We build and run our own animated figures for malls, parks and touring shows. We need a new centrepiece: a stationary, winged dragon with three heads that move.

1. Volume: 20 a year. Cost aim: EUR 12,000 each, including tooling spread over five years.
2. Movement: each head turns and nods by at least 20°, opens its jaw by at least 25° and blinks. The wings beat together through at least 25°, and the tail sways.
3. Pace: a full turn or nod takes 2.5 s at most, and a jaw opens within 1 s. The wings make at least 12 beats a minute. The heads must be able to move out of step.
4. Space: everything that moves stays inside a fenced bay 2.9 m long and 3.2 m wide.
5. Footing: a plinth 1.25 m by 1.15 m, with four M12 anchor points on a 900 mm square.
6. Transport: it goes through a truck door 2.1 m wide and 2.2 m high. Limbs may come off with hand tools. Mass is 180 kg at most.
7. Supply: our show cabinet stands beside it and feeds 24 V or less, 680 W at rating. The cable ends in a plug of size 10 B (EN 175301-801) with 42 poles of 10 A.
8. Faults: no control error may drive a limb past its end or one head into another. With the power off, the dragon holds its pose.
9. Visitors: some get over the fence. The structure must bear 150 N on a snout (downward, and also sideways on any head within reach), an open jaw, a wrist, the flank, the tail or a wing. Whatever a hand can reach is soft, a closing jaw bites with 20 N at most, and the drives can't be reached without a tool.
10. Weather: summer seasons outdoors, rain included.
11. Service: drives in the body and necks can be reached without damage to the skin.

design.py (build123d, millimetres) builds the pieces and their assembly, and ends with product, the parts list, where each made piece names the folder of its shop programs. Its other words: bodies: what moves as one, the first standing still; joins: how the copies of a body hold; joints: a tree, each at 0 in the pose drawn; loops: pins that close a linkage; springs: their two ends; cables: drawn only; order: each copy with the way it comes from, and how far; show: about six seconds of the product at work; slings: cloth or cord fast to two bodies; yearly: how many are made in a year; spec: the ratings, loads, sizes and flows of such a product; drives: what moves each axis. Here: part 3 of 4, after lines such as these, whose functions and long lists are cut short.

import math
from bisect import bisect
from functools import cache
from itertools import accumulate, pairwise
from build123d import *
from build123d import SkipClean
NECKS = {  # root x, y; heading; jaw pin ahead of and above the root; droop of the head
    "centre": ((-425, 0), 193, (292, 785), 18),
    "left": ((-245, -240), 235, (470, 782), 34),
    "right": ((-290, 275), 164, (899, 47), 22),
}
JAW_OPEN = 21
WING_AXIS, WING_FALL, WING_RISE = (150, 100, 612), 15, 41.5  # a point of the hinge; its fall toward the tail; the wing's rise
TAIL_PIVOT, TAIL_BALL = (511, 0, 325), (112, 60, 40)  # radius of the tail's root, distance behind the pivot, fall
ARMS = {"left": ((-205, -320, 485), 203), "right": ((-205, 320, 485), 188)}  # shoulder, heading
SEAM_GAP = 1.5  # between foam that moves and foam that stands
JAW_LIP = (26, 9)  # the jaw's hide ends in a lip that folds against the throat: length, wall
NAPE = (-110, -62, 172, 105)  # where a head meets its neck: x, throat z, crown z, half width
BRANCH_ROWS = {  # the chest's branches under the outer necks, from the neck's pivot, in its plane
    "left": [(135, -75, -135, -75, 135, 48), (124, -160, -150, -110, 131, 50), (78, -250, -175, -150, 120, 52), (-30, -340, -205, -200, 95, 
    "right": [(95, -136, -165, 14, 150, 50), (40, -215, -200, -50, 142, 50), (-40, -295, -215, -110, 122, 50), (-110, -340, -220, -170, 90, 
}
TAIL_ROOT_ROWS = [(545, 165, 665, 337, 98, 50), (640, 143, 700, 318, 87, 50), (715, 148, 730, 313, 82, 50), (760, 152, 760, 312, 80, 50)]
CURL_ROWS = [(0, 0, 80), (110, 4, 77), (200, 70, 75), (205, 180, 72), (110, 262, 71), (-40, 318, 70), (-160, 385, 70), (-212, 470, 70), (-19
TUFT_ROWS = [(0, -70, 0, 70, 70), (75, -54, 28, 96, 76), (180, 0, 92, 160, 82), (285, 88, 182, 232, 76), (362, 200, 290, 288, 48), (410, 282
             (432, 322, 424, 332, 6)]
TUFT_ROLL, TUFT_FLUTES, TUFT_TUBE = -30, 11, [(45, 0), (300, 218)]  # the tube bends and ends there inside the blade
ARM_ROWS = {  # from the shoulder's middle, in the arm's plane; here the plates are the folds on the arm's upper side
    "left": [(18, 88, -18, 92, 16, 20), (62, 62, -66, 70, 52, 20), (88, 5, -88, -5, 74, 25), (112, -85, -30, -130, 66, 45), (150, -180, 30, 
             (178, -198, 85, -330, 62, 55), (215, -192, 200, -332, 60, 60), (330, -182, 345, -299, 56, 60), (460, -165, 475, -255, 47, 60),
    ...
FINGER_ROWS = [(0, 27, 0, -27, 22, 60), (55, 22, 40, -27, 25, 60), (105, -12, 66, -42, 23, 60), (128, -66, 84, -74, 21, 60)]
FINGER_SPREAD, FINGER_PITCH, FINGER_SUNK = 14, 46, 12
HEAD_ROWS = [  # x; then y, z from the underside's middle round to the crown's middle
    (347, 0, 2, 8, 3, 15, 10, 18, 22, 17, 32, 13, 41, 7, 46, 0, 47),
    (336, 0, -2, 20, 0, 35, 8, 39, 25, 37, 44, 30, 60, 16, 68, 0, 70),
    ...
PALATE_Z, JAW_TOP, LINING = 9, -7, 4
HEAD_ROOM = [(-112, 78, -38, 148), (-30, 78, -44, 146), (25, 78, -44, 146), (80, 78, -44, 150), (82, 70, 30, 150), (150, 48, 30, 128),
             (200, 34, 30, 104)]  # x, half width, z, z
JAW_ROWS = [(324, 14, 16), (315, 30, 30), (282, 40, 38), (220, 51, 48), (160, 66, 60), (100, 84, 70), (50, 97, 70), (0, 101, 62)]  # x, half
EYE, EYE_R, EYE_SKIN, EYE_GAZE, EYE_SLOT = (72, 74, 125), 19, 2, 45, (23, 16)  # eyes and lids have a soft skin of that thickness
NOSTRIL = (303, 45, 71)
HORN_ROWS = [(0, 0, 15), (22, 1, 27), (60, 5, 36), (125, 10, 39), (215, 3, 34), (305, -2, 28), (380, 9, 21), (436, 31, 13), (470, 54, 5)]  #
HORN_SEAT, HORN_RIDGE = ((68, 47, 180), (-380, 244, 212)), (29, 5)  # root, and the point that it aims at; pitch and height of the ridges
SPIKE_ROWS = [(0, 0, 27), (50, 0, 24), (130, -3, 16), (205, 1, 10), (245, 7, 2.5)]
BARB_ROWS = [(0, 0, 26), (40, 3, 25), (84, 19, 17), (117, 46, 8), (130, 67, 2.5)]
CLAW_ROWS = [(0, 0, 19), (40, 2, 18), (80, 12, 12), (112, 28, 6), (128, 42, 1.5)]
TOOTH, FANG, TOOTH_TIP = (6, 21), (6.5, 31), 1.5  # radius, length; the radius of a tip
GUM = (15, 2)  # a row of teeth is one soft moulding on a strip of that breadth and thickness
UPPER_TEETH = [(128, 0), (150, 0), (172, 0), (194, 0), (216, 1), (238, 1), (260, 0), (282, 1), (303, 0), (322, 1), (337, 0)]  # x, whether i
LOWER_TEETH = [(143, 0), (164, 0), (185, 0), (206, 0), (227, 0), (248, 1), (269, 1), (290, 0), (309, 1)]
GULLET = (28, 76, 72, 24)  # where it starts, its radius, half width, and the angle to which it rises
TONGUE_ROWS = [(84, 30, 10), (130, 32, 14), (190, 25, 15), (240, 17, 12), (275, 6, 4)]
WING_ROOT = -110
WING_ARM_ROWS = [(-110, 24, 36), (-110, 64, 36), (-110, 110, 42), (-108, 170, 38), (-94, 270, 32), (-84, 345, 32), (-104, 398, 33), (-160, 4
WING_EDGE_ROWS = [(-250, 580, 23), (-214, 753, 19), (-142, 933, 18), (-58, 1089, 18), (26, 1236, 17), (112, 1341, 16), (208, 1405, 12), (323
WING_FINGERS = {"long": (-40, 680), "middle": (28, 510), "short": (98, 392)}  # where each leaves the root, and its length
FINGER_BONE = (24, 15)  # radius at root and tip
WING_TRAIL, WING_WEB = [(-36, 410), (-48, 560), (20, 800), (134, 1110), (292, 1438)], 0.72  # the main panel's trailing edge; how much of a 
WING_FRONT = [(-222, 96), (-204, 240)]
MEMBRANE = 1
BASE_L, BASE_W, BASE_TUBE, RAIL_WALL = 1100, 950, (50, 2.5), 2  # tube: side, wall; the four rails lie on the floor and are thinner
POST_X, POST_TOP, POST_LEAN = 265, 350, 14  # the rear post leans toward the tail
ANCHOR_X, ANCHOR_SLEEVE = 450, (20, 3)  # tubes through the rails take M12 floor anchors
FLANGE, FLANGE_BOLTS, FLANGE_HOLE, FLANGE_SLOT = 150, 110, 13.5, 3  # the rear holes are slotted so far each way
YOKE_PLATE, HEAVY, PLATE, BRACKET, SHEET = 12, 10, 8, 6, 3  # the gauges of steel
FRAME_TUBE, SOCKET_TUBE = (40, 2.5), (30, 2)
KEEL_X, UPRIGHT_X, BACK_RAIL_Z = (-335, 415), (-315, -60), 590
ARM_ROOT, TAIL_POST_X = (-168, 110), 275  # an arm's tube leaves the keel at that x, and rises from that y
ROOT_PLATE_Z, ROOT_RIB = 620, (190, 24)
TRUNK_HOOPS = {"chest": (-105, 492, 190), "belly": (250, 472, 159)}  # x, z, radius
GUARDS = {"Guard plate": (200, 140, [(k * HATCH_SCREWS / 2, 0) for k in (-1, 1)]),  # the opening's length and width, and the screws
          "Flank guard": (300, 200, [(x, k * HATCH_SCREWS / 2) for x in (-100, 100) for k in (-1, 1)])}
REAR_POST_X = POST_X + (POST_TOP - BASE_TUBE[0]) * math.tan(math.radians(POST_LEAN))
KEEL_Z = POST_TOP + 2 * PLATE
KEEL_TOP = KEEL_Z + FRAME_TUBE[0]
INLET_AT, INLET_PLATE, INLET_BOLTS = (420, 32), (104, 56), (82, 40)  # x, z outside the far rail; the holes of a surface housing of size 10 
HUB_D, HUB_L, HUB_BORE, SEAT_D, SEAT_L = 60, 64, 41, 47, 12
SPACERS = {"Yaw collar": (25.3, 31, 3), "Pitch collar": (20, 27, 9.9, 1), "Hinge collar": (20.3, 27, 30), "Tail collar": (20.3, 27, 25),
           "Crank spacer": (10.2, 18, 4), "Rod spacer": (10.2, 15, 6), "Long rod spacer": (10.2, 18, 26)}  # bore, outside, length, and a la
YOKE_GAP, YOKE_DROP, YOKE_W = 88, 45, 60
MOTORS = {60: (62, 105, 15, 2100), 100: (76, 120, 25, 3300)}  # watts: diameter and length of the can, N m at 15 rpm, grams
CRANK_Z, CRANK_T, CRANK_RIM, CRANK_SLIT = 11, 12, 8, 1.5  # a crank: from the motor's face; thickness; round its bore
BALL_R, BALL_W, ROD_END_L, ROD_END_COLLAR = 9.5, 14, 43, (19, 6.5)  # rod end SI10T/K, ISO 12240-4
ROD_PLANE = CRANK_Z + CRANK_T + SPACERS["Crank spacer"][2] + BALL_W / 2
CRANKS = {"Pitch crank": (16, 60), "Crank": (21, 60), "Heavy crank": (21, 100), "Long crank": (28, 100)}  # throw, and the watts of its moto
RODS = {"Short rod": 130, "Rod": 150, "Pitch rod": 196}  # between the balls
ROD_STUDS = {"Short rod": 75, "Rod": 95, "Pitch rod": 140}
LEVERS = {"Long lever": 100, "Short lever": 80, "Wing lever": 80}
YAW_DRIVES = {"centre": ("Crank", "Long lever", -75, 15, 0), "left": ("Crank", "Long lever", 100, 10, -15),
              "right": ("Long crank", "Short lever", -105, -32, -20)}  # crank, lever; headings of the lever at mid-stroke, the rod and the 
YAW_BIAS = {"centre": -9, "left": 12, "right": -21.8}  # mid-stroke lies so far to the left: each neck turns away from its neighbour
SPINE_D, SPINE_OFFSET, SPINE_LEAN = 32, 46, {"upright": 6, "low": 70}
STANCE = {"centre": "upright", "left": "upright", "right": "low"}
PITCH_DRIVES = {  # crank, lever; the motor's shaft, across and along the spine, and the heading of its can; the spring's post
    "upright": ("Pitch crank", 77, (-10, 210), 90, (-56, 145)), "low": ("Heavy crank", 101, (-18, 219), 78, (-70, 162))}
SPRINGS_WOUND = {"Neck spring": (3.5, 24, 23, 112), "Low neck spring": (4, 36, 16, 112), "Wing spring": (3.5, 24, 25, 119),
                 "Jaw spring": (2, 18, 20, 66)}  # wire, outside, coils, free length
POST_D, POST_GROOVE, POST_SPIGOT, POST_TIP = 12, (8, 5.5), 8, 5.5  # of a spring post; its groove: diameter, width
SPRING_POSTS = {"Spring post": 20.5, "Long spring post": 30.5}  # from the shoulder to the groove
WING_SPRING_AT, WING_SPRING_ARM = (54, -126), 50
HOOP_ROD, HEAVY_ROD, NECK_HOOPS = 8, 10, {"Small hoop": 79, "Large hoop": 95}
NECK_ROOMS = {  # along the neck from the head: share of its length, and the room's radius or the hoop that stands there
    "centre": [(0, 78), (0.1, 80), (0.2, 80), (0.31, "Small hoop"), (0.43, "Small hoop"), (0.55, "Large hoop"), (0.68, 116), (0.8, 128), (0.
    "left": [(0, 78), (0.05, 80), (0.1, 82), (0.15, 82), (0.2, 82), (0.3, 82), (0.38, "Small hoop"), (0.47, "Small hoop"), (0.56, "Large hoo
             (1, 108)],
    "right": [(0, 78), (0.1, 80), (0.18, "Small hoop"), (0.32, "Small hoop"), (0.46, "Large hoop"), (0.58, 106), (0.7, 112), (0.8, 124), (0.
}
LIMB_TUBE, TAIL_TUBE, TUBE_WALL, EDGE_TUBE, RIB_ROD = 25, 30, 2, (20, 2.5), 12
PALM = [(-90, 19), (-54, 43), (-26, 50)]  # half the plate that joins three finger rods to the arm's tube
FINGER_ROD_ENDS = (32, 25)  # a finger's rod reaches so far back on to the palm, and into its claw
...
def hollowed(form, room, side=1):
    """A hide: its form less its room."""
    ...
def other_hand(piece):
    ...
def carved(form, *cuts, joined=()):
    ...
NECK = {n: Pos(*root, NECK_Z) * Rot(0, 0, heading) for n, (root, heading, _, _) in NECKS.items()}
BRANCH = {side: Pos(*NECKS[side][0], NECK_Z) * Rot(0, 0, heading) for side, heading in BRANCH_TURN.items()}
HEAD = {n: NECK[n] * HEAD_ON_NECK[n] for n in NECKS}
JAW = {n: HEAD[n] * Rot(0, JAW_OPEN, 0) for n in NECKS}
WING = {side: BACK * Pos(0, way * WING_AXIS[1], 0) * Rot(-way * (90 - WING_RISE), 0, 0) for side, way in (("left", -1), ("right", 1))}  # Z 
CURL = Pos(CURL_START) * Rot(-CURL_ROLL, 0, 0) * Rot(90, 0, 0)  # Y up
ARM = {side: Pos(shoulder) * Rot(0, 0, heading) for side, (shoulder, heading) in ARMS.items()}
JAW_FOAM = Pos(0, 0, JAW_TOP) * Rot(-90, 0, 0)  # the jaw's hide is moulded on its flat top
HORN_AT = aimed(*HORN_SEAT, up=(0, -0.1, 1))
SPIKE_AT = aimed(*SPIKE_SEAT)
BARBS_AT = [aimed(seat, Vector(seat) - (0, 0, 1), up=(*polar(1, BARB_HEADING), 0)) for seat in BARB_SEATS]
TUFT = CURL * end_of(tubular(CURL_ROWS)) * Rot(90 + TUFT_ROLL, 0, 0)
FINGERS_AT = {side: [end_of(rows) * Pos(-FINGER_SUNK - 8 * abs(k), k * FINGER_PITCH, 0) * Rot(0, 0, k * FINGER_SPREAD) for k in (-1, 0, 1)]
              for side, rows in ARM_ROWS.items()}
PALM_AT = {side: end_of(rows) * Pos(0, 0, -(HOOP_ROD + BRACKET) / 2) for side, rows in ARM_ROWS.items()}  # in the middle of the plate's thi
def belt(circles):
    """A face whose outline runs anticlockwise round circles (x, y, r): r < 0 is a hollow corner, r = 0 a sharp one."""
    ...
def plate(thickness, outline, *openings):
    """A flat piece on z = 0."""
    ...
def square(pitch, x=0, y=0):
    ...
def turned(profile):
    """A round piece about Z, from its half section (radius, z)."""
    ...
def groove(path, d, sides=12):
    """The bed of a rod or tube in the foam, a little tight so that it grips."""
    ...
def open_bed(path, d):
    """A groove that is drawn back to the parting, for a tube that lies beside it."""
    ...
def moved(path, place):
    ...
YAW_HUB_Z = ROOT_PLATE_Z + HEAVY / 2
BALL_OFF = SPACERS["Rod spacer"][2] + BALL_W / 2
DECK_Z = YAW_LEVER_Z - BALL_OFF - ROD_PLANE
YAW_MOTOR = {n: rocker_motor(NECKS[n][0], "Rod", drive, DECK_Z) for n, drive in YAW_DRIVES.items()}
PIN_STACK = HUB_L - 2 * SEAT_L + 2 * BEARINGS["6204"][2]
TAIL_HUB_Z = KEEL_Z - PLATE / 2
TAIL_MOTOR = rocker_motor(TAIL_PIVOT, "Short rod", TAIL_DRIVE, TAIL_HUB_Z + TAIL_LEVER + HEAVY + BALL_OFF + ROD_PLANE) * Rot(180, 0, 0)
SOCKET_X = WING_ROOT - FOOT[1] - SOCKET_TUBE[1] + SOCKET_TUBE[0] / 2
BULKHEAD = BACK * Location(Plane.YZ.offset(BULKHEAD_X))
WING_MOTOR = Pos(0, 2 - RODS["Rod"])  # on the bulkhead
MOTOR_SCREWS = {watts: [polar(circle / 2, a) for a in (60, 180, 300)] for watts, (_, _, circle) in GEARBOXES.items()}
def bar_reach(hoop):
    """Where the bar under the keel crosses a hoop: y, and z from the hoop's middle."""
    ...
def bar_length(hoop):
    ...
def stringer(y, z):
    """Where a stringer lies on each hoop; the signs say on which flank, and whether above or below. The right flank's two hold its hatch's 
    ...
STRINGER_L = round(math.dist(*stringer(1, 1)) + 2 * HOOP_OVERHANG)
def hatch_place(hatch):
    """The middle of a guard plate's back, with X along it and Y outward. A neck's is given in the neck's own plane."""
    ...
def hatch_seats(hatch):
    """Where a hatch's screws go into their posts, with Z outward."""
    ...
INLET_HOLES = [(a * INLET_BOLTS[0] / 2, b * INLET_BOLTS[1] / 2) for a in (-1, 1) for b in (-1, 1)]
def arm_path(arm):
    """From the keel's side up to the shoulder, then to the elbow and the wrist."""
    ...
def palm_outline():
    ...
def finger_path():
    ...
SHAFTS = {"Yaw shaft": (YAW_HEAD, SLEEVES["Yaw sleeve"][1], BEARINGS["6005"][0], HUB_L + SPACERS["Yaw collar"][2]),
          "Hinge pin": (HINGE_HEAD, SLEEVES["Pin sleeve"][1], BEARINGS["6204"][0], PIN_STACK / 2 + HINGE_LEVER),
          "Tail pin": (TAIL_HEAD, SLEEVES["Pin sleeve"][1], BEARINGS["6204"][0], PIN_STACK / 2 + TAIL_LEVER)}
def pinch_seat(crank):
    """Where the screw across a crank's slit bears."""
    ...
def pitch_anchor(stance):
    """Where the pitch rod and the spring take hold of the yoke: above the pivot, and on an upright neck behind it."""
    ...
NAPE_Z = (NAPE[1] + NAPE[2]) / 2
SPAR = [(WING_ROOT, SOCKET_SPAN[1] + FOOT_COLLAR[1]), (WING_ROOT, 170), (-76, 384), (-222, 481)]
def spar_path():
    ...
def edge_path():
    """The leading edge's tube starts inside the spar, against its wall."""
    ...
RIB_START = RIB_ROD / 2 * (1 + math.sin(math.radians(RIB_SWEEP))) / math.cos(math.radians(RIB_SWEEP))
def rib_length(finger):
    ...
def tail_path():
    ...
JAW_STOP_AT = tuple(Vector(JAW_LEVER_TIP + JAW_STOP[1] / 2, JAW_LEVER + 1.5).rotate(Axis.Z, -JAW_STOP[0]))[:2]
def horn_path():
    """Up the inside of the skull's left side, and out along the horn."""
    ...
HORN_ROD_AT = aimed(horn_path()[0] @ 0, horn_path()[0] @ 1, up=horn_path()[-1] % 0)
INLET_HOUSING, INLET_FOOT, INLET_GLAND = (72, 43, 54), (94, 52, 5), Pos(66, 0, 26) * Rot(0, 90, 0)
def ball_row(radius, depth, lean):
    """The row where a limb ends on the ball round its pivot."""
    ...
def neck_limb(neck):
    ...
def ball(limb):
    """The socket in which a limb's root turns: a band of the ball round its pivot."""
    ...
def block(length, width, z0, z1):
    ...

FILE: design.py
@cache
def head_foam():
    form = scaled(Skull(), 12, 9, 2.6, crest=8)
    mouth = Solid.extrude(Face(Wire.make_polygon([(400, -1, PALATE_Z), (SEAM_GAP, -1, PALATE_Z), (SEAM_GAP - 2, -1, 0), at(Rot(0, JAW_OPEN, 0), -SEAM_GAP, -1, -120),
                                                  (400, -1, -120)])), (0, 200, 0))
    gaze = Pos(EYE) * Rot(0, 0, -EYE_GAZE) * Rot(0, 14, 0)
    slot = sheath([[at(gaze, grow * polar(EYE_SLOT[0], 30 * k)[0], y, grow * polar(EYE_SLOT[1], 30 * k)[1] * (0.85 if k % 6 in (1, 5) else 1)) for k in range(12)]
                   for y, grow in ((0, 0.7), (22, 0.9), (60, 1.9))])
    nostril = sheath([[at(Pos(NOSTRIL) * Rot(0, 25, 0), grow * polar(13, 45 * k)[0], y, grow * polar(6, 45 * k)[1]) for k in range(8)]
                      for y, grow in ((-7, 0.7), (30, 1.4))])
    seat = SPIKE_AT * Solid.make_cylinder(SPIKE_ROWS[0][2] + 0.2, 80, Plane.YZ)
    form = carved(form, mouth, slot, nostril, seat, HORN_AT * horn_form())
    rings = [[Vector(x, half * math.copysign(abs(c) ** 0.7, c), (z0 + z1) / 2 + (z1 - z0) / 2 * math.copysign(abs(s) ** 0.7, s))
              for c, s in (polar(1, 18 * k + 9) for k in range(20))] for x, half, z0, z1 in HEAD_ROOM]
    r = EYE_R + EYE_SKIN + 4
    socket = sheath([[Vector(EYE) + Vector(polar(across, 22.5 * k)[0], y, polar(across, 22.5 * k)[1]) for k in range(16)]
                     for across, y in ((r + 0.5, -40), *(polar(r + 0.5, a) for a in (0, 22, 44, 66)))])
    bed = Solid.extrude(Plane.XZ.offset(10) * belt(SKULL_OUTLINE), (0, 10 + SKULL_GAP / 2 + SHEET, 0))
    servo = Pos(SERVO[0] - 14, 0, 0) * block(58, SKULL_GAP + 2 * SHEET + 60, SERVO[1] - 11, SERVO[1] + 11)
    leg, knee, _ = horn_path()
    core = open_bed([leg, knee, Edge.make_line(knee @ 1, at(HORN_AT, 16, 0, HORN_CORE[0]))], HORN_ROD + 1)
    return form, [sheath(rings), socket, bed, servo, core]


@cache
def make_head_hide(side=1):
    return hollowed(*head_foam()) if side > 0 else other_hand(make_head_hide())


@cache
def jaw_foam():
    limb = Limb([(x, -half, x, half, depth, 8) for x, half, depth in JAW_ROWS])
    seats = [JAW_FOAM.inverse() * place * Solid.make_cylinder(BARB_ROWS[0][2] + 0.2, 60, Plane.YZ) for barb in BARBS_AT for place in (barb, mirrored(barb))]
    half, reach = JAW_LOOP
    floor, wide = -JAW_HUB[0] / 2 - HEAVY_ROD, half + HEAVY_ROD / 2
    bed = plate(-floor, Face(Wire.make_polygon([(0, -wide), *((reach - half + c, s) for c, s in (polar(wide, a) for a in range(-90, 91, 30))), (0, wide)])))
    bed = Pos(0, 0, floor) * bed
    lip = sheath([[Vector(x, p.Y, p.Z) for p in limb.ring(limb.length, JAW_LIP[1])] for x in (-5, JAW_LIP[0])])
    return carved(scaled(limb, 12, 8, 2.4, plate_rows=2, crest=8), *seats), [JAW_FOAM.inverse() * cut
            for cut in (block(2 * JAW_LIP[0] + 4, SKULL_GAP + 24, -26, 10), bed)] + [lip]


def make_jaw_hide():
    return hollowed(*jaw_foam())


@cache
def horn_form():
    limb, (pitch, height) = Limb(tubular(HORN_ROWS)), HORN_RIDGE
    count = round(limb.length / pitch)
    stations = [(pitch * (k + t), sunk * height * (1 - 0.7 * k / count)) for k in range(count - 1) for t, sunk in ((0, 1), (0.16, 0), (0.5, -0.25), (0.84, 0))]
    return sheath([[limb.point(s, 22.5 * k, wall) for k in range(16)] for s, wall in (*stations, (limb.length - 15, 0), (limb.length, 0))])


def horn_bore():
    under, reach, _ = HORN_CORE
    return Solid.make_cylinder(HORN_ROD / 2, reach + 62, Plane((-60, 0, under), z_dir=(1, 0, 0)))


def make_horn():
    return hollowed(horn_form(), [horn_bore()])


def make_thorn(rows):
    """A spike, barb or spur."""
    with BuildPart() as thorn:
        add(smooth(rows, 7))
    return thorn.part


def make_claw():
    """It is glued on the end of its finger's rod."""
    with BuildPart() as claw:
        add(make_thorn(CLAW_ROWS))
        with Locations(Plane.YZ):
            Cylinder(HOOP_ROD / 2 + 0.15, 2 * FINGER_ROD_ENDS[1] + 2, mode=Mode.SUBTRACT)
    return claw.part


def make_tooth(radius, length):
    return turned([(0, 0), (radius, 0), (0.8 * radius, 0.45 * length), (TOOTH_TIP, length - TOOTH_TIP), (TOOTH_TIP / 2, length), (0, length)])


def make_teeth(row):
    """The teeth of one jaw, on their strip."""
    lip, teeth, front, inset = (upper_lip, UPPER_TEETH, HEAD_ROWS[0][0], 1) if row == "upper" else (lower_lip, LOWER_TEETH, JAW_ROWS[0][0], 2)
    (breadth, thickness), back = GUM, teeth[0][0] - 12
    with BuildPart() as strip:
        add(plate(thickness, mouth_outline(lip, back, front - inset, inset), mouth_outline(lip, back - 1, front - inset - breadth, inset + breadth)))
        for x, long in teeth:
            with Locations(*((x, k * (lip(x + 6) - 6.5 - inset), 0) for k in (-1, 1))):
                add(make_tooth(*(FANG if long else TOOTH)))
    return strip.part


@cache
def tail_root_foam():
    x, _, z = TAIL_PIVOT
    x0, z0, x1, z1, *rest = ball_row(TAIL_BALL[0] + 4, TAIL_BALL[1] + SEAM_GAP, TAIL_BALL[2] - 90)
    return scaled(Limb([(x + x1, z + z1, x + x0, z + z0, *rest), *TAIL_ROOT_ROWS]), 17, 7, 3.5), [ball("tail"),
            groove([*tail_path()[:4], Edge.make_line(tail_path()[4] @ 0, at(CURL, 5))], TAIL_TUBE)]


@cache
def make_tail_root_hide(side=1):
    return hollowed(*tail_root_foam()) if side > 0 else other_hand(make_tail_root_hide())


@cache
def curl_foam():
    return scaled(Limb(tubular(CURL_ROWS, 30)), 19, 6, 3.4), [groove(moved(tail_path()[4:-2], CURL.inverse()), TAIL_TUBE)]


@cache
def make_curl_hide(side=1):
    return hollowed(*curl_foam()) if side > 0 else other_hand(make_curl_hide())


@cache
def tuft_foam():
    limb, count = Limb(TUFT_ROWS), 2 * TUFT_FLUTES
    rings = []
    for n in range(15):
        s = limb.length * n / 14
        depth = 0.05 * limb.row(s)[4] * min(n / 2, 1)
        rings.append([limb.point(s, 180 * k / count, depth * (k % 2) * polar(1, 180 * k / count)[1]) for k in range(count + 1)])
    return closed([rings[0], rings[-1], [r[0] for r in rings] + [r[-1] for r in rings[::-1]],
                   *(f for a, b in pairwise(rings) for f in band(a, b))]), [groove(moved(tail_path()[-3:], TUFT.inverse()), TAIL_TUBE)]


@cache
def make_tuft(side=1):
    return hollowed(*tuft_foam()) if side > 0 else other_hand(make_tuft())


@cache
def finger_foam():
    return scaled(Limb(FINGER_ROWS), 10, 2, 2.2, plate_rows=2, crest=30), [groove(finger_path(), HOOP_ROD, 8)]


@cache
def make_finger(side=1):
    return hollowed(*finger_foam()) if side > 0 else other_hand(make_finger())


@cache
def arm_form(arm):
    seats = [seat * Pos(40, 0, 0) * block(80, FINGER_PITCH + 12, -80, 80) for seat in FINGERS_AT[arm]]
    return carved(scaled(Limb(ARM_ROWS[arm]), 17, 5, 3.2, plate_rows=2), *seats[1:])


@cache
def arm_foam(arm, half):
    """The shoulder is cut away where it lies against the chest."""
    home = ARM[arm].inverse()
    branch = home * BRANCH[arm] * sheath(Limb(BRANCH_ROWS[arm]).room(-2, 6))
    form = arm_form(arm) if (arm == "left") == (half == "outer") else arm_form(arm).mirror(Plane.XZ)
    bed = groove(moved(arm_path(arm)[2:], home), LIMB_TUBE)
    front, half_width = PALM[-1]
    outline = [*palm_outline()[:len(PALM)], (front + 30, -half_width - 8), (front + 30, half_width + 8), *PALM[::-1]]
    palm = PALM_AT[arm] * Pos(0, 0, -BRACKET / 2) * plate(BRACKET + HOOP_ROD, Face(Wire.make_polygon(outline)))
    return (carved(form, branch), [bed, palm]) if half == "inner" else (form, [bed, palm, branch])


def make_arm_hide(arm, half):
    return hollowed(*arm_foam(arm, half))


@cache
def wing_arm_foam():
    root_rod = Pos(WING_ROOT + 50, 0, 0) * block(100, RIB_ROD * 2 + MEMBRANE, ROOT_ROD_AT - RIB_ROD / 2, ROOT_ROD_AT + RIB_ROD / 2)
    socket = Pos(SOCKET_X, 0, 0) * block(SOCKET_TUBE[0] + 1, SOCKET_TUBE[0] + 1, 0, SPAR[0][1] + 1)
    return (scaled(Limb(tubular(WING_ARM_ROWS, 20)), 14, 3, 1.6, plate_rows=2, crest=20),
            [groove(spar_path(), LIMB_TUBE), groove(edge_path()[:3], EDGE_TUBE[0]), root_rod, socket])


@cache
def make_wing_arm(side=1):
    return hollowed(*wing_arm_foam()) if side > 0 else other_hand(make_wing_arm())


@cache
def wing_edge_foam():
    return smooth(WING_EDGE_ROWS, 12, half=True), [groove(edge_path(), EDGE_TUBE[0], 8)]


@cache
def make_wing_edge(side=1):
    return hollowed(*wing_edge_foam()) if side > 0 else other_hand(make_wing_edge())


def wing_finger_foam(finger):
    """Half of a wing's finger, along Z, with a bed for its rib."""
    length, (root, tip) = WING_FINGERS[finger][1], FINGER_BONE
    with BuildPart() as form:
        with BuildSketch(Plane.XZ):
            with BuildLine():
                Polyline((tip, length - 5 * tip), (root, RIB_ROD), (0, RIB_ROD), (0, length), (3.5, length))
                TangentArc((tip, length - 5 * tip), (3.5, length), tangent=(tip - root, length))
            make_face()
        revolve(axis=Axis.Z, revolution_arc=180)
    return form.part, [block(RIB_ROD, 2 * RIB_ROD, 0, RIB_START + rib_length(finger))]


def make_wing_finger(finger):
    return hollowed(*wing_finger_foam(finger))


def clear_of(points, gap):
    """A line beside the one through points, to its right."""
    points = [Vector(p[:2]) for p in points]
    normals = [(b - a).normalized().cross(Vector(0, 0, 1)) for a, b in pairwise(points)]
    return [p + (u + v) * (gap / (1 + u.dot(v))) for p, u, v in zip(points, [normals[0], *normals], [*normals, normals[-1]])]


def make_membrane():
    """Between the arm, the leading edge and the three fingers; its edges are caught between the halves of the bones."""
    spar, edge = clear_of([(WING_ROOT, ROOT_ROD_AT - 10), *SPAR[1:]], LIMB_TUBE / 2 + 3), clear_of(WING_EDGE_ROWS[:-2], EDGE_TUBE[0] / 2 + 1.5)
    tips = [Vector(x + k * RIB_ROD, ROOT_ROD_AT) + Vector(polar(WING_WEB * length, 90 - RIB_SWEEP)) for x, length in WING_FINGERS.values() for k in (-1, 1)]
    with BuildPart() as membrane:
        with BuildSketch():
            with BuildLine():
                Polyline(tips[-1], (WING_FINGERS["short"][0] + 6, ROOT_ROD_AT - 10), *spar, (WING_EDGE_ROWS[0][0] + 8, 524), *edge,
                         WING_EDGE_ROWS[-2][:2], WING_TRAIL[4])
                ThreePointArc(WING_TRAIL[4], WING_TRAIL[3], WING_TRAIL[2])
                ThreePointArc(WING_TRAIL[2], WING_TRAIL[1], WING_TRAIL[0])
                for k, (a, b) in enumerate(pairwise([Vector(WING_TRAIL[0]), *tips])):
                    Line(a, b) if k % 2 else SagittaArc(a, b, -0.08 * (b - a).length)
            make_face()
        extrude(amount=MEMBRANE)
    return membrane.part


def make_front_membrane():
    spar = clear_of([(WING_ROOT, WING_FRONT[0][1]), *SPAR[1:]], -LIMB_TUBE / 2 - 10)
    with BuildPart() as membrane:
        with BuildSketch():
            with BuildLine():
                Polyline(WING_FRONT[0], *spar)
                ThreePointArc(spar[-1], WING_FRONT[1], WING_FRONT[0])
            make_face()
        extrude(amount=MEMBRANE)
    return membrane.part


def upper_lip(x):
    return blend([-row[0] for row in HEAD_ROWS], HEAD_ROWS, -x)[5]


def lower_lip(x):
    return blend([-row[0] for row in JAW_ROWS], JAW_ROWS, -x)[1]


def mouth_outline(lip, back, front, inset):
    """The inside of a pair of lips, as arcs."""
    stations = [back, (back + 230) / 2, 230, 270, front - 26]
    left = [(x, lip(x) - inset) for x in stations]
    points = [*((x, -y) for x, y in left), (front, 0), *left[::-1]]
    return Face(Wire([*(Edge.make_three_point_arc(*points[k:k + 3]) for k in range(0, len(points) - 1, 2)), Edge.make_line(points[-1], points[0])]))


def make_palate():
    return plate(LINING, mouth_outline(upper_lip, HEAD_ROOM[4][0] + 2, HEAD_ROWS[0][0] - 1, 1))


def make_mouth_lining():
    """The floor of the mouth, and the gullet, which rises into the head about the jaw pin."""
    back, radius, half, rise = GULLET
    pin = Vector(0, -JAW_TOP)
    with BuildPart() as lining:
        add(plate(LINING, mouth_outline(lower_lip, back, JAW_ROWS[0][0] - 2, 2)))
        with BuildSketch(Plane.XZ):
            with BuildLine():
                top = pin + Vector(polar(radius, rise))
                Polyline(top, (back, pin.Y + back * math.tan(math.radians(rise))), (back, LINING), (radius, LINING), pin + Vector(radius, 0))
                RadiusArc(pin + Vector(radius, 0), top, -radius)
            make_face()
        extrude(amount=half, both=True)
    return lining.part


def make_tongue():
    """Lies on y = 0."""
    with BuildPart() as tongue:
        for x, half, height in TONGUE_ROWS:
            with BuildSketch(Plane.YZ.offset(x)):
                with BuildLine():
                    EllipticalCenterArc((0, 0), height, half, start_angle=-90, arc_size=180)
                    Line((0, half), (0, -half))
                make_face()
        loft()
    return tongue.part


# ======== Layout: where every copy stands, what holds it, and how it comes in. Welds are MIG fillets. The glue is contact adhesive, and epoxy inside the heads.
# Every screw and nut without a nylon insert is set with medium threadlocker.
# The long rod bolts are of class 10.9, and the spacers of C45 are hardened to 45 HRC.
PLACES, BODIES, SPRING_LENGTHS = {}, {"frame": []}, {}
JOINS, JOINTS, LOOPS, DRIVES, SPRINGS, SLINGS, CABLES = [], [], [], [], [], [], []
X, Y, Z = Vector(1, 0, 0), Vector(0, 1, 0), Vector(0, 0, 1)
FLIP = Rot(180, 0, 0)


def listed(v):
    return [round(c, 4) for c in Vector(v)]


def way(place, x=0, y=0, z=0):
    return at(place, x, y, z) - place.position


def facing(origin, z, x=None):
    return Location(Plane(origin, x_dir=x, z_dir=z))


def put(piece, place, body="frame", **joins):
    """Adds a copy, with its joins to copies that are there already, and gives its name."""
    PLACES.setdefault(piece, []).append(place)
    copy = f"{piece}-{len(PLACES[piece])}"
    BODIES.setdefault(body, []).append(copy)
    JOINS.extend([copy, other, kind] for kind, others in joins.items() for other in ([others] if isinstance(others, str) else others))
    return copy


def come(copies, *moves):
    """A step of the assembly; the moves lead from the place outward."""
    step = {"put": [copies] if isinstance(copies, str) else list(copies)}
    if len(moves) == 1:
        step.update({"from": listed(moves[0].normalized()), "travel": round(moves[0].length)})
    elif moves:
        step["path"] = [listed(move) for move in moves]
    return step


def aside(name, steps, *moves):
    """A group that is built aside and then comes in whole."""
    return [{"group": name, "steps": steps}, come("@" + name, *moves)]


def hinge(name, on, moves, place, **more):
    JOINTS.append({"name": name, "type": "hinge", "on": on, "moves": moves, "at": listed(place.position), "axis": listed(way(place, z=1)), **more})


def meeting(a, ra, b, rb, axis):
    """The point ra from a and rb from b, left of the line from a to b seen against the axis."""
    u = b - a
    along = (ra ** 2 - rb ** 2 + u.length ** 2) / (2 * u.length)
    return a + u.normalized() * along + axis.cross(u.normalized()) * math.sqrt(ra ** 2 - along ** 2)


def swing(pivot, pin, centre, crank, rod, axis):
    """The range of a four-bar's rocker about its axis, from where it stands."""
    flat = lambda v: v - axis * v.dot(axis)
    lever, ground = flat(pin - pivot), flat(centre - pivot)
    side = math.copysign(1, ground.cross(lever).dot(axis))
    ends = [side * (math.degrees(math.acos((ground.length ** 2 + lever.length ** 2 - d ** 2) / (2 * ground.length * lever.length))) - ground.get_angle(lever))
            for d in (rod - crank, rod + crank)]
    return [round(min(ends), 2), round(max(ends), 2)]


def bearings(middle, size, hub, outer, inner, *then):
    """Two ball bearings in a hub, with a sleeve between their inner rings."""
    steps, gap = [], HUB_L - 2 * SEAT_L
    for turn in (FLIP, Location()):
        place = middle * turn * Pos(0, 0, gap / 2)
        rings = [put(f"Bearing {size} outer ring", place, outer, press=hub), put(f"Bearing {size} inner ring", place, inner)]
        steps.append(come(rings, way(place, z=45), *then))
    sleeve = put("Yaw sleeve" if size == "6005" else "Pin sleeve", middle * Pos(0, 0, -gap / 2), inner)
    return [steps[0], come(sleeve, way(middle, z=60), *then), steps[1]]


def lever_on(shaft, kind, collar, lever, body, *then):
    """Collar, lever, washer and nut on the end of a shaft; gives the steps and the lever."""
    seat = shaft * Pos(0, 0, SHAFTS[kind][3])
    copies = [put(collar, seat * Pos(0, 0, -SPACERS[collar][2]), body), put(lever, seat, body), put("Washer M12", seat * Pos(0, 0, HEAVY), body),
              put("Lock nut M12", seat * Pos(0, 0, HEAVY + 2.5), body)]
    return [come(copy, way(seat, z=lift), *then) for copy, lift in zip(copies, (32 + SPACERS[collar][2], 32, 22, 20))], copies[1]


def gearmotor(name, motor, body, crank, pin, motor_moves, *then):
    """A gearmotor on its plate, and its crank, whose pin stands over that point."""
    turning, axis, watts = f"{name} crank", way(motor, z=1), CRANKS[crank][1]
    reach = pin - motor.position
    throw = facing(motor.position, axis, reach - axis * reach.dot(axis))
    unit = [put(f"Gearmotor {watts} W", motor, body), put(f"Gearmotor {watts} W shaft", throw, turning)]
    screws = [put("Motor screw", motor * Pos(*spot, BRACKET), body) for spot in MOTOR_SCREWS[watts]]
    hinge(turning, body, turning, motor)
    DRIVES.append({"joint": turning, "by": unit, "rated": MOTORS[watts][2], "peak": 2 * MOTORS[watts][2], "speed": 90,
                   "brake": True})
    seat, over = throw * Pos(0, 0, CRANK_Z), 14 * (name == "wing")  # the wings' spring posts stand in the way
    clamped = [come(put(crank, seat, turning, clamp=unit[1])), come(put("Pinch screw", seat * pinch_seat(crank), turning), way(seat, y=40))]
    return [come(unit, *motor_moves), *(come(screw, axis * (44 + over), *then) for screw in screws), *aside(turning, clamped, axis * (20 + over), *then)]


def link_rod(name, rod, crank, rocker, p, q, axis, move):
    """A threaded rod with two rod ends, from the crank pin p to the rocker's pin q; its length is set by half turns of an end."""
    body, length, line = f"{name} rod", RODS[rod], facing(p, axis, q - p)
    stud = ROD_STUDS[rod]
    steps = [come(put(rod, line * Pos((length + stud) / 2, 0, 0) * Rot(0, 90, 0), body))]
    for end, carrier in ((line, crank), (line * Pos(length, 0, 0) * Rot(0, 0, 180), rocker)):
        steps += [come(put("Rod nut", end * Pos(ROD_END_L, 0, 0) * Rot(0, 90, 0) * Rot(0, 0, 30), body), way(end, -40)),
                  come([put("Rod end", end, body), put("Rod end ball", end, carrier)], way(end, -40))]
    hinge(body, crank, body, line)  # both ends are balls, which also let the rod roll a little
    LOOPS.append({"between": [body, rocker], "at": listed(q), "axis": listed(axis)})
    return aside(f"{name} link", steps, *move)


def pin_through(ball, axis, body, *then, bolt="Rod bolt"):
    """A rod end's spacer, which comes before it, and its bolt, which comes after it; the axis points away from the crank or lever."""
    place, spacer = facing(ball, axis), "Crank spacer" if body.endswith("crank") else "Rod spacer"
    under = [put(spacer, place * Pos(0, 0, -BALL_W / 2 - SPACERS[spacer][2]), body)]
    return come(under, axis * 18, *then), come(put(bolt, place * Pos(0, 0, BALL_W / 2), body), axis * (31 if bolt == "Rod bolt" else 35.4), *then)


def spring(piece, a, body_a, b, body_b, axis):
    """A tension spring whose hooks lie in the grooves a and b of two spring posts with that axis."""
    ahead = (b - a).normalized()
    beyond = ahead * (POST_GROOVE[0] + SPRINGS_WOUND[piece][0]) / 2
    a, b = a - beyond, b + beyond
    SPRING_LENGTHS.setdefault(piece, math.ceil(10 * (b - a).length) / 10)
    copy = put(piece, facing((a + b) / 2, ahead, axis.cross(ahead)) * Pos(0, 0, -SPRING_LENGTHS[piece] / 2), body_a)
    SPRINGS.append({"copy": copy, "from": [body_a, listed(a)], "to": [body_b, listed(b)]})
    return copy


def lay_base():
    half, (side, _) = BASE_TUBE[0] / 2, BASE_TUBE
    x, y = BASE_L / 2 - half, BASE_W / 2 - half
    sides = [put("Side rail", facing((k * x, k * y, half), X * -k, Y * -k)) for k in (-1, 1)]
    ends = [put("End rail", facing((k * x, -k * y, half), Y * k, X * -k), weld=sides) for k in (-1, 1)]
    members = [put("Cross member", facing((k * POST_X, y - half, half), Y * -1, X), weld=sides) for k in (-1, 1)]
    posts = [put("Front post", Pos(-POST_X, 0, side), weld=members[0]), put("Rear post", Pos(POST_X, 0, side) * Rot(0, POST_LEAN, 0), weld=members[1])]
    flanges = [put("Flange", Pos(px, 0, POST_TOP), weld=post) for px, post in zip((-POST_X, REAR_POST_X), posts)]
    sleeves = [put("Anchor sleeve", Pos(j * ANCHOR_X, k * y, 0), weld=rail) for k, rail in zip((-1, 1), sides) for j in (-1, 1)]
    seat = facing((INLET_AT[0], BASE_W / 2, INLET_AT[1]), Y, X * -1)
    pad, inlet = put("Inlet plate", seat, weld=sides[1]), put("Inlet", seat * Pos(0, 0, BRACKET))
    screws = [put("Inlet screw", seat * Pos(*spot, BRACKET + INLET_FOOT[2])) for spot in INLET_HOLES]
    return [come(sides), come(sleeves, Z * 60), come(ends[0], X * -100), come(ends[1], X * 100), come(members, Z * 100), come(posts, Z * 100), come(flanges, Z * 100),
            come(pad, Y * 50), come(inlet, Y * 80), come(screws, Y * 80)]


def arm_steel(arm, keel):
    """An arm's tube with its palm and three finger rods; gives the steps, the tube and the rods."""
    tube, hand = put(f"{arm.title()} arm tube", Location(), weld=keel), ARM[arm] * PALM_AT[arm]
    palm = put("Palm", hand * Pos(0, 0, -BRACKET / 2), weld=tube)
    rods = [put("Finger rod", ARM[arm] * seat, weld=palm) for seat in FINGERS_AT[arm]]
    steps = [come(tube), come(palm, way(hand, 60)), come(rods, way(hand, z=60))]
    return aside(f"{arm} arm", steps, Y * math.copysign(300, ARMS[arm][0][1])), tube, rods

def lay_trunk_frame():
    """The welded frame inside the trunk, bolted to the posts; gives the steps and the copies that later pieces join."""
    side = FRAME_TUBE[0]
    keel = put("Keel", facing((KEEL_X[0], 0, KEEL_Z + side / 2), X, Y))
    uprights = [put("Upright", Pos(x, 0, KEEL_TOP), weld=keel) for x in UPRIGHT_X]
    deck = put("Motor deck", Pos(0, 0, DECK_Z), weld=uprights)
    root = put("Neck root plate", Pos(0, 0, ROOT_PLATE_Z), weld=uprights)
    ends = [(Vector(UPRIGHT_X[0], k * (side / 2 + 1), ROOT_PLATE_Z), Vector(*NECKS[n][0], ROOT_PLATE_Z)) for n, k in (("left", -1), ("right", 1))]
    ribs = [put("Root rib", facing(a, (b - a).cross(Z), b - a) * Pos(0, 0, -BRACKET / 2), weld=root) for a, b in ends]
    hubs = {n: put("Hub", Pos(*NECKS[n][0], YAW_HUB_Z - HUB_L / 2), weld=root) for n in NECKS}
    bars = [put(f"{hoop.title()} bar", facing((x - HEAVY_ROD, -bar_length(hoop) / 2, KEEL_Z - HEAVY_ROD / 2), Y), weld=keel) for hoop, (x, _, _) in TRUNK_HOOPS.items()]
    hoops = [put(f"{hoop.title()} hoop", facing((x, 0, z), X * -1, (0, *bar_reach(hoop))), weld=bar) for bar, (hoop, (x, z, _)) in zip(bars, TRUNK_HOOPS.items())]
    stringers = {}
    for y, z in square(2):
        a, b = stringer(y, z)
        stringers[y, z] = put("Stringer", facing((a + b) / 2, b - a) * Pos(0, 0, -STRINGER_L / 2), weld=hoops)
    breast = put("Breast bracket", facing((0, BRACKET / 2, 0), Y * -1, X), weld=uprights[0])
    chest_posts = [put("Hatch post", seat, weld=breast) for seat in hatch_seats("chest")]
    flank_posts = [put("Hatch post", seat, weld=stringers[1, math.copysign(1, z)]) for seat, (_, z) in zip(hatch_seats("flank"), GUARDS["Flank guard"][2])]
    bulkhead = put("Wing bulkhead", BULKHEAD, weld=keel)
    for wing, k in (("left wing", -1), ("right wing", 1)):
        hubs[wing] = put("Hub", BULKHEAD * Pos(k * WING_AXIS[1], 0, (BRACKET - HUB_L) / 2), weld=bulkhead)
    posts = [put("Long spring post", BULKHEAD * Pos(k * WING_SPRING_AT[0], WING_SPRING_AT[1], BRACKET), weld=bulkhead) for k in (-1, 1)]
    rail = put("Back rail", facing((UPRIGHT_X[1] + side / 2, 0, BACK_RAIL_Z), X, Z), weld=[uprights[1], bulkhead])
    tail_post = put("Tail post", Pos(TAIL_POST_X, 0, KEEL_TOP), weld=keel)
    bracket = put("Tail motor bracket", Pos(0, 0, TAIL_MOTOR.position.Z - BRACKET), weld=tail_post)
    flange, lug = put("Flange", Pos(-POST_X, 0, POST_TOP + PLATE), weld=keel), put("Tail lug", Pos(REAR_POST_X, 0, POST_TOP + PLATE), weld=keel)
    hubs["tail"] = put("Hub", Pos(*TAIL_PIVOT[:2], TAIL_HUB_Z - HUB_L / 2), weld=lug)
    arms = {arm: arm_steel(arm, keel) for arm in ARMS}
    weldment = [come(keel), come([*uprights, tail_post], Z * 100), come(deck, Z * 150),
                *aside("root plate", [come(root), come([hubs[n] for n in NECKS], Z * 80), come(ribs, Z * -60)], Z * 100),
                come(bars[0], Z * -60), come(hoops[0], X * 600), come(rail, Y * 300),
                *aside("bulkhead", [come(bulkhead), come([hubs["left wing"], hubs["right wing"], *posts], way(BULKHEAD, z=80))], X * 10, way(BULKHEAD, y=300)),
                come(bracket, Z * 200), come(bars[1], Z * -60), come(hoops[1], X * 300), *(come(rod, Y * 100 * y) for (y, _), rod in stringers.items()),
                come(flank_posts, way(hatch_place("flank"), y=60)), come(breast, Y * -200), come(chest_posts, way(hatch_place("chest"), y=60)),
                come(flange, Z * -100), *aside("tail lug", [come(lug), come(hubs["tail"], Z * -100)], X * 200),
                *arms["left"][0], *arms["right"][0]]
    spots = [spot for x in (-POST_X, REAR_POST_X) for spot in square(FLANGE_BOLTS, x)]
    bolts = [put("Flange bolt", Pos(*spot, POST_TOP) * FLIP) for spot in spots]
    washers = [put("Washer M12", Pos(*spot, KEEL_Z)) for spot in spots]
    nuts = [put("Lock nut M12", Pos(*spot, KEEL_Z + 2.5)) for spot in spots]
    steps = [*aside("trunk frame", weldment, Z * 400), come(bolts, Z * -120)]
    steps += [come(ring[part], Z * 24, out * 400) for ring in (washers, nuts) for part, out in ((slice(4), X * -1), (slice(4, 8, 2), Y * -1), (slice(5, 8, 2), Y))]
    return steps, hubs, arms, hoops, keel


def named(neck, piece):
    """The low neck has cheeks, plate and spring of its own."""
    return f"Low {piece.lower()}" if STANCE[neck] == "low" else piece


def lay_yaw(neck, hub, first):
    """Shaft, yoke and drive of a neck's yaw; gives the steps for its motor, those for the rest, and the yoke's spring anchor."""
    name, body, place, motor = f"{neck} yaw", f"{neck} yoke", NECK[neck], YAW_MOTOR[neck]
    crank, lever, lever_heading, rod_heading, _ = YAW_DRIVES[neck]
    out, lever_heading = Y if neck == "right" else Y * -1, lever_heading - YAW_BIAS[neck]
    pivot = Vector(*NECKS[neck][0], DECK_Z + ROD_PLANE)
    q = pivot + Vector(polar(LEVERS[lever], lever_heading))
    centre = at(motor, z=ROD_PLANE)
    p = meeting(centre, CRANKS[crank][0], q, RODS["Rod"], Z * (1 if neck == "right" else -1))
    motor_steps = gearmotor(name, motor, "frame", crank, p, first, Z * 400 if neck == "centre" else out * 400 - X * 200)
    shaft_at = Pos(*NECKS[neck][0], YAW_HUB_Z + HUB_L / 2) * Rot(0, 0, lever_heading) * FLIP
    steps = bearings(Pos(*NECKS[neck][0], YAW_HUB_Z), "6005", hub, "frame", body)
    shaft = put("Yaw shaft", shaft_at, body)
    base = put("Yoke base", place * Pos(0, 0, -YOKE_DROP - YOKE_PLATE), body, weld=shaft)
    cheeks = [put(named(neck, cheek), place * Pos(0, y, 0) * Rot(90, 0, 0), body, weld=base)
              for cheek, y in (("Rod cheek", -YOKE_GAP / 2), ("Spring cheek", YOKE_GAP / 2 + PLATE))]
    collars = [put("Pitch collar", place * facing((0, k * YOKE_GAP / 2, 0), Y * -k), body, weld=cheek) for k, cheek in zip((-1, 1), cheeks)]
    x, z = pitch_anchor(STANCE[neck])
    post_at = place * Pos(x, YOKE_GAP / 2, z) * Rot(90, 0, 0)
    post = put("Spring post", post_at, body, weld=cheeks[1])
    steps += aside(body, [come(base), come(shaft, Z * -50), come(cheeks, Z * 50), come(collars, Z * 120), come(post, way(post_at, z=10), Z * 100)], Z * 200)
    steps += lever_on(shaft_at, "Yaw shaft", "Yaw collar", lever, body, out * 300)[0]
    crank_way, lever_way, link_way = {"centre": ([Z * 400], [out * 400], [Vector(polar(50, rod_heading - 90)), out * 400]),
                                      "left": ([X * 64, Z * 400], [X * -400], [out * 34, out * 60 - X * 400]),
                                      "right": ([Z * 400], [X * -400], [out * 50, X * -400])}[neck]
    (a, b), (c, d) = pin_through(p, Z, f"{name} crank", *crank_way), pin_through(q, Z * -1, body, *lever_way)
    steps += [a, c, *link_rod(name, "Rod", f"{name} crank", body, p, q, Z, link_way), b, d]
    hinge(name, "frame", body, place, range=swing(pivot, q, centre, CRANKS[crank][0], RODS["Rod"], Z))
    return motor_steps, steps, at(post_at, z=SPRING_POSTS["Spring post"])


def hoop_places(neck):
    limb = neck_limb(neck)
    ends = [(kind, limb.point(share * limb.length, 0), limb.point(share * limb.length, 180)) for share, kind in NECK_ROOMS[neck] if kind in NECK_HOOPS]
    return [(kind, NECK[neck] * facing((a + b) / 2, (a - b).cross(Y), a - b)) for kind, a, b in ends]


def spine_frame(neck):
    """X across the spine toward the throat, Y along it, Z along the pitch axis to the right."""
    return NECK[neck] * Rot(0, SPINE_LEAN[STANCE[neck]], 0) * Rot(90, 0, 0)


def pitch_motor(neck):
    _, _, motor, can, _ = PITCH_DRIVES[STANCE[neck]]
    return spine_frame(neck) * Pos(*motor, -BRACKET / 2) * Rot(0, 0, can)


def lay_neck(neck, spring_anchor):
    """A neck's spine with its pitch drive, pinned into the yoke; gives the steps and its hoops."""
    name, body, yoke, frame, motor = f"{neck} pitch", f"{neck} neck", f"{neck} yoke", spine_frame(neck), pitch_motor(neck)
    axis, back, (crank, *_, spring_at) = way(frame, z=1), way(frame, x=-1), PITCH_DRIVES[STANCE[neck]]
    web = put(named(neck, "Neck plate"), frame * Pos(0, 0, -BRACKET / 2), body)
    hub = put("Hub", frame * Pos(0, 0, -HUB_L / 2), body, weld=web)
    post_at = frame * Pos(*spring_at, -BRACKET / 2) * FLIP
    post = put("Spring post", post_at, body, weld=web)
    spine = put(f"{neck.title()} spine", NECK[neck], body, weld=web)
    edge = SPINE_OFFSET - SPINE_D / 2
    foot = math.sqrt((HUB_D / 2) ** 2 - (edge - BRACKET) ** 2)
    gussets = [put("Neck gusset", frame * facing((x, foot, k * BRACKET / 2), X * k, Y), body, weld=[web, hub]) for k, x in ((1, edge - BRACKET), (-1, edge))]
    hoops = [put(kind, place, body, weld=spine) for kind, place in hoop_places(neck)]
    flange = put("Neck flange", HEAD[neck] * facing((NAPE[0], 0, NAPE_Z), X, Y), body, weld=spine)
    posts = [put("Hatch post", NECK[neck] * seat, body, weld=spine if STANCE[neck] == "low" else web) for seat in hatch_seats(neck)]
    x, z = pitch_anchor(STANCE[neck])
    q, centre = at(NECK[neck], x, 0, z) + axis * (ROD_PLANE - BRACKET / 2), at(motor, z=ROD_PLANE)
    p = meeting(centre, CRANKS[crank][0], q, RODS["Pitch rod"], axis * -1)
    built = [come(spine),
             *(come(hoop, way(place, y=8), Z * -900 if neck == "centre" else (frame.position - place.position) * 1.3) for hoop, (_, place) in zip(hoops, hoop_places(neck))),
             come(flange, way(HEAD[neck], 60)),
             *aside(f"{neck} neck plate", [come(web), come([hub, post], axis * -80), come(gussets, way(frame, y=150))], axis * 150),
             come(posts, way(NECK[neck] * hatch_place(neck), y=60)), *bearings(frame, "6204", hub, body, yoke), *gearmotor(name, motor, body, crank, p, [axis * -146])]
    steps = aside(body, built, way(frame, y=300))
    pin = put("Pitch pin", frame * Pos(0, 0, YOKE_GAP / 2 + PLATE), yoke)
    nut = put("Lock nut M16", frame * FLIP * Pos(0, 0, YOKE_GAP / 2 + PLATE), yoke)
    (a, b), (c, d) = pin_through(p, axis, f"{name} crank", axis * 100), pin_through(q, axis * -1, yoke, back * 100, bolt="Cheek bolt")
    jam = put("Rod nut", facing(q + axis * (BALL_OFF + PLATE), axis), yoke)
    steps += [come(pin, axis * 135), come(nut, axis * -40), a, c,
              *link_rod(name, "Pitch rod", f"{name} crank", yoke, p, q, axis, [back * 110]), b, d, come(jam, axis * 40),
              come(spring(named(neck, "Neck spring"), spring_anchor, yoke, at(post_at, z=SPRING_POSTS["Spring post"]), body, axis), back * 100)]
    hinge(name, yoke, body, frame, range=[-v for v in swing(frame.position, q, centre, CRANKS[crank][0], RODS["Pitch rod"], axis)[::-1]])
    return steps, hoops


def lay_skull(neck):
    """The steel of a head with its jaw and eyelid drives, bolted to the neck; gives the steps, its sides, its horns' rods and the jaw's loop."""
    body, jaw, lids, head = f"{neck} neck", f"{neck} jaw", f"{neck} lids", HEAD[neck]
    fore, left, up = (way(head, *v) for v in (X, Y, Z))
    outer = SKULL_GAP / 2 + SHEET
    across = lambda x, y, z, out=1, toward=X: head * facing((x, y, z), Y * out, toward)
    back = put("Skull back", head * facing((NAPE[0] + HEAD_FLANGE_T, 0, NAPE_Z), X, Y), body)
    sides = [put(piece, across(0, y, 0, -1), body, weld=back) for piece, y in (("Left skull side", outer), ("Right skull side", SHEET - outer))]
    tie = put("Skull tie", across(SKULL_TIE_AT[0], -outer, SKULL_TIE_AT[1]), body, weld=sides)
    cores = [put("Horn rod", head * hand(HORN_ROD_AT), body, weld=side) for hand, side in zip((lambda place: place, mirrored), sides)]
    stop = put("Jaw stop", across(JAW_STOP_AT[0], -outer, JAW_STOP_AT[1]), body, weld=sides[1])
    anchor = across(JAW_SPRING_AT[0], SKULL_GAP / 2, JAW_SPRING_AT[1], -1)
    steps = [come(back), come(sides, fore * 60), come(tie, left * 90), come(cores, up * 100), come(stop, left * -30),
             come(put("Long spring post", anchor, body, weld=sides[0]), left * -10, up * -100)]
    steps += [come(put("Lid bush", across(EYE[0], k * outer, EYE[2], -k), body, press=side), left * 30 * k) for k, side in zip((1, -1), sides)]

    motor = across(JAW_MOTOR[0], -outer, JAW_MOTOR[1])
    p = meeting(Vector(JAW_MOTOR[0], 0, JAW_MOTOR[1]), JAW_CRANK, Z * JAW_LEVER, JAW_LINK, Y * -1)
    throw, turning, link = across(JAW_MOTOR[0], -outer, JAW_MOTOR[1], 1, p - Vector(JAW_MOTOR[0], 0, JAW_MOTOR[1])), f"{jaw} crank", f"{jaw} link"
    unit = [put("Jaw motor", motor, body), put("Jaw motor shaft", throw, turning)]
    face = JAW_CRANK_Z + PLATE - outer  # where crank and lever carry the link
    steps += [come(unit, left * -60), come([put("Jaw motor screw", motor * Pos(*spot, SHEET), body) for spot in JAW_MOTOR_HOLES], left * 120),
              *aside(turning, [come(put("Jaw crank", throw * Pos(0, 0, JAW_CRANK_Z), turning)),
                               come(put("Set screw", throw * Pos(0, 3 + 6, JAW_CRANK_Z + PLATE / 2) * Rot(-90, 0, 0), turning), way(throw, y=20))], left * 20, up * -150)]
    hub = put("Jaw hub", across(0, -JAW_HUB[2] / 2, 0), jaw)
    lever = put("Jaw lever", across(0, face, 0, -1, Z), jaw, weld=hub)
    loop = put("Jaw loop", JAW[neck], jaw, weld=hub)
    bushes = [come(put("Jaw bush", across(0, k * JAW_HUB[2] / 2, 0, -k), jaw, press=hub), left * 30 * k) for k in (1, -1)]
    hook = across(0, face, JAW_SPRING_ARM)
    steps += aside(jaw, [come(hub), come(lever, left * -30), come(put("Long spring post", hook, jaw, weld=lever), left * 30), come(loop, way(JAW[neck], -20, 0, -20), up * -40),
                         *bushes], up * -150)
    slotted = put("Jaw link", across(p.X, face + 0.5, p.Z, 1, Z * JAW_LEVER - p), link)
    screws = [put("Jaw link screw", across(v.X, face + 4, v.Z), carrier) for v, carrier in ((p, turning), (Z * JAW_LEVER, jaw))]
    steps += [come(put("Jaw pin", across(0, outer, 0, -1), body), left * 120),
              come(put("Jaw pin clip", across(0, -outer - JAW_PIN_PLAY - 0.025, 0, -1, Z), body), up * -30),
              come(slotted, left * 15, up * 150), come(screws, left * 25, up * 200)]
    reach = SPRING_POSTS["Long spring post"]
    steps.append(come(spring("Jaw spring", at(anchor, z=reach), body, at(hook, z=reach), jaw, left), up * 200))
    hinge(turning, body, turning, motor)
    hinge(link, turning, link, across(p.X, face + 2, p.Z))
    hinge(jaw, body, jaw, across(0, 0, 0), range=swing(Vector(), Z * JAW_LEVER, Vector(JAW_MOTOR[0], 0, JAW_MOTOR[1]), JAW_CRANK, JAW_LINK, Y))
    LOOPS.append({"between": [link, jaw], "at": listed(at(head, 0, face + 2, JAW_LEVER)), "axis": listed(left)})
    DRIVES.append({"joint": turning, "by": unit, "rated": 2, "peak": 5, "speed": 210, "brake": True})

    c, s = polar(1, sum(LID_SPAN) / 2)
    arm, horn, link = Vector(c, 0, s), f"{neck} lid servo", f"{neck} lid link"
    servo, face = across(SERVO[0], outer, SERVO[1], -1), outer - 11 - SHEET
    unit = [put("Lid servo", servo, body), put("Lid servo horn", across(SERVO[0], outer, SERVO[1], -1, arm), horn)]
    on_shaft = lambda y, out: across(EYE[0], y, EYE[2], out, arm.cross(Y * out))
    shaft = put("Lid shaft", on_shaft(0, 1), lids)
    pins = [Vector(x, 0, z) + arm * LID_ARM for x, z in (SERVO, EYE[::2])]
    steps += [come(unit, left * 60), come([put("Servo screw", servo * Pos(*spot, -2.5) * FLIP, body) for spot in SERVO_HOLES], left * 40),
              come(put("Lid lever", on_shaft(face, 1), lids, glue=shaft), up * 80), come(shaft, left * 140),
              come(put("Lid link", across(pins[0].X, face - 0.5, pins[0].Z, -1), link), up * 80),
              come([put("Lid link screw", across(v.X, face - 3, v.Z, -1), carrier) for v, carrier in zip(pins, (horn, lids))], left * -15, up * 80)]
    for k, side in zip((1, -1), sides):
        eye_at, lid_at = across(EYE[0], k * EYE[1], EYE[2], k, X * -k), on_shaft(k * EYE[1], k)
        eye, lid = put("Eye", eye_at, body, glue=side), put("Eyelid", lid_at, lids, glue=shaft)
        eye_skin, lid_skin = put("Eye skin", eye_at, body, glue=eye), put("Lid skin", lid_at, lids, glue=lid)
        steps += aside(f"{neck} eye {k + 2}", [come(eye), come(eye_skin, way(eye_at, z=40)), come(lid, way(lid_at, y=60)), come(lid_skin, way(lid_at, y=60))],
                       left * 80 * k)
    hinge(horn, body, horn, across(SERVO[0], outer, SERVO[1]), range=[0, LID_TURN])
    hinge(link, horn, link, across(pins[0].X, face - 1.5, pins[0].Z))
    hinge(lids, body, lids, across(EYE[0], 0, EYE[2]), range=[0, LID_TURN])
    LOOPS.append({"between": [link, lids], "at": listed(at(head, pins[1].X, face - 1.5, pins[1].Z)), "axis": listed(left)})
    DRIVES.append({"joint": horn, "by": unit, "rated": 0.5, "peak": 1, "speed": 300})
    seats = [head * facing((NAPE[0], y, z), X * -1, Y) for y, z in square(HEAD_BOLTS, 0, NAPE_Z)]
    washers, screws = [put("Washer M8", seat, body) for seat in seats], [put("Head screw", seat * Pos(0, 0, 1.6), body) for seat in seats]
    return [*aside(f"{neck} skull", steps, fore * 100), come(washers, fore * -30), come(screws, fore * -30)], sides, cores, loop


def lay_wing_drive(hubs):
    """Both wing hinges, their sockets, and the one crank that rocks them."""
    axis, motor = way(BULKHEAD, z=1), BULKHEAD * WING_MOTOR
    throw = CRANKS["Heavy crank"][0]
    p, second = at(motor, throw, 0, ROD_PLANE), BALL_W + SPACERS["Rod spacer"][2]
    steps = gearmotor("wing", motor, "frame", "Heavy crank", p, [axis * -24, Y * 400], Y * -400)
    steps.append(come(put("Crank spacer", motor * Pos(throw, 0, CRANK_Z + CRANK_T), "wing crank"), axis * 18, Y * -400))
    hooks = {}
    for side, k, shift in (("left", -1, 0), ("right", 1, second)):
        body, middle = f"{side} wing", BULKHEAD * Pos(k * WING_AXIS[1], 0, BRACKET / 2)
        pivot, pin = at(middle, z=ROD_PLANE - BRACKET / 2 + shift), p + axis * shift
        q = meeting(pivot, LEVERS["Wing lever"], pin, RODS["Rod"], axis * -k)
        shaft_at = facing(at(middle, z=-PIN_STACK / 2), axis, q - pivot)
        steps += bearings(middle, "6204", hubs[body], "frame", body, Y * 300 * k)
        shaft = put("Hinge pin", shaft_at, body)
        socket = put("Wing socket", WING[side] * Pos(SOCKET_X, 0, SOCKET_SPAN[0]) * Rot(0, 0, 90), body, weld=shaft)
        steps += aside(f"{body} hinge", [come(shaft), come(socket, axis * -50)], axis * -128, way(BULKHEAD, 300 * k, 100))
        fitted, lever = lever_on(shaft_at, "Hinge pin", "Hinge collar", "Wing lever", body, Y * 300 * k)
        post_at = shaft_at * Pos(WING_SPRING_ARM, 0, SHAFTS["Hinge pin"][3]) * FLIP
        linked = [come(lever), come(put("Long spring post", post_at, body, weld=lever), axis * -30),
                  come(put("Rod spacer" if shift else "Long rod spacer", facing(q + axis * BALL_W / 2, axis), body), axis * -30),
                  *link_rod(body, "Rod", "wing crank", body, pin, q, axis, [axis * -50]),
                  come(put("Rod bolt" if shift else "Long rod bolt", facing(q - axis * BALL_W / 2, axis * -1), body), axis * -50)]
        if shift:
            steps.append(come(put("Rod spacer", facing(p + axis * BALL_W / 2, axis), "wing crank"), axis * 10, Y * 400))
        steps += [fitted[0], *aside(f"{body} lever", linked, axis * 44, Z * 400), *fitted[2:]]
        reach = SPRING_POSTS["Long spring post"]
        hooks[k] = at(BULKHEAD, k * WING_SPRING_AT[0], WING_SPRING_AT[1], BRACKET + reach), "frame", at(post_at, z=reach), body
        hinge(body, "frame", body, middle, range=swing(pivot, q, at(motor), throw, RODS["Rod"], axis))
    late = [come(spring("Wing spring", *hooks[k], axis), Y * 300 * k) for k in (1, -1)]
    return [*steps, come(put("Long rod bolt", facing(p + axis * (second + BALL_W / 2), axis), "wing crank"), axis * 54, Y * 400), *late]
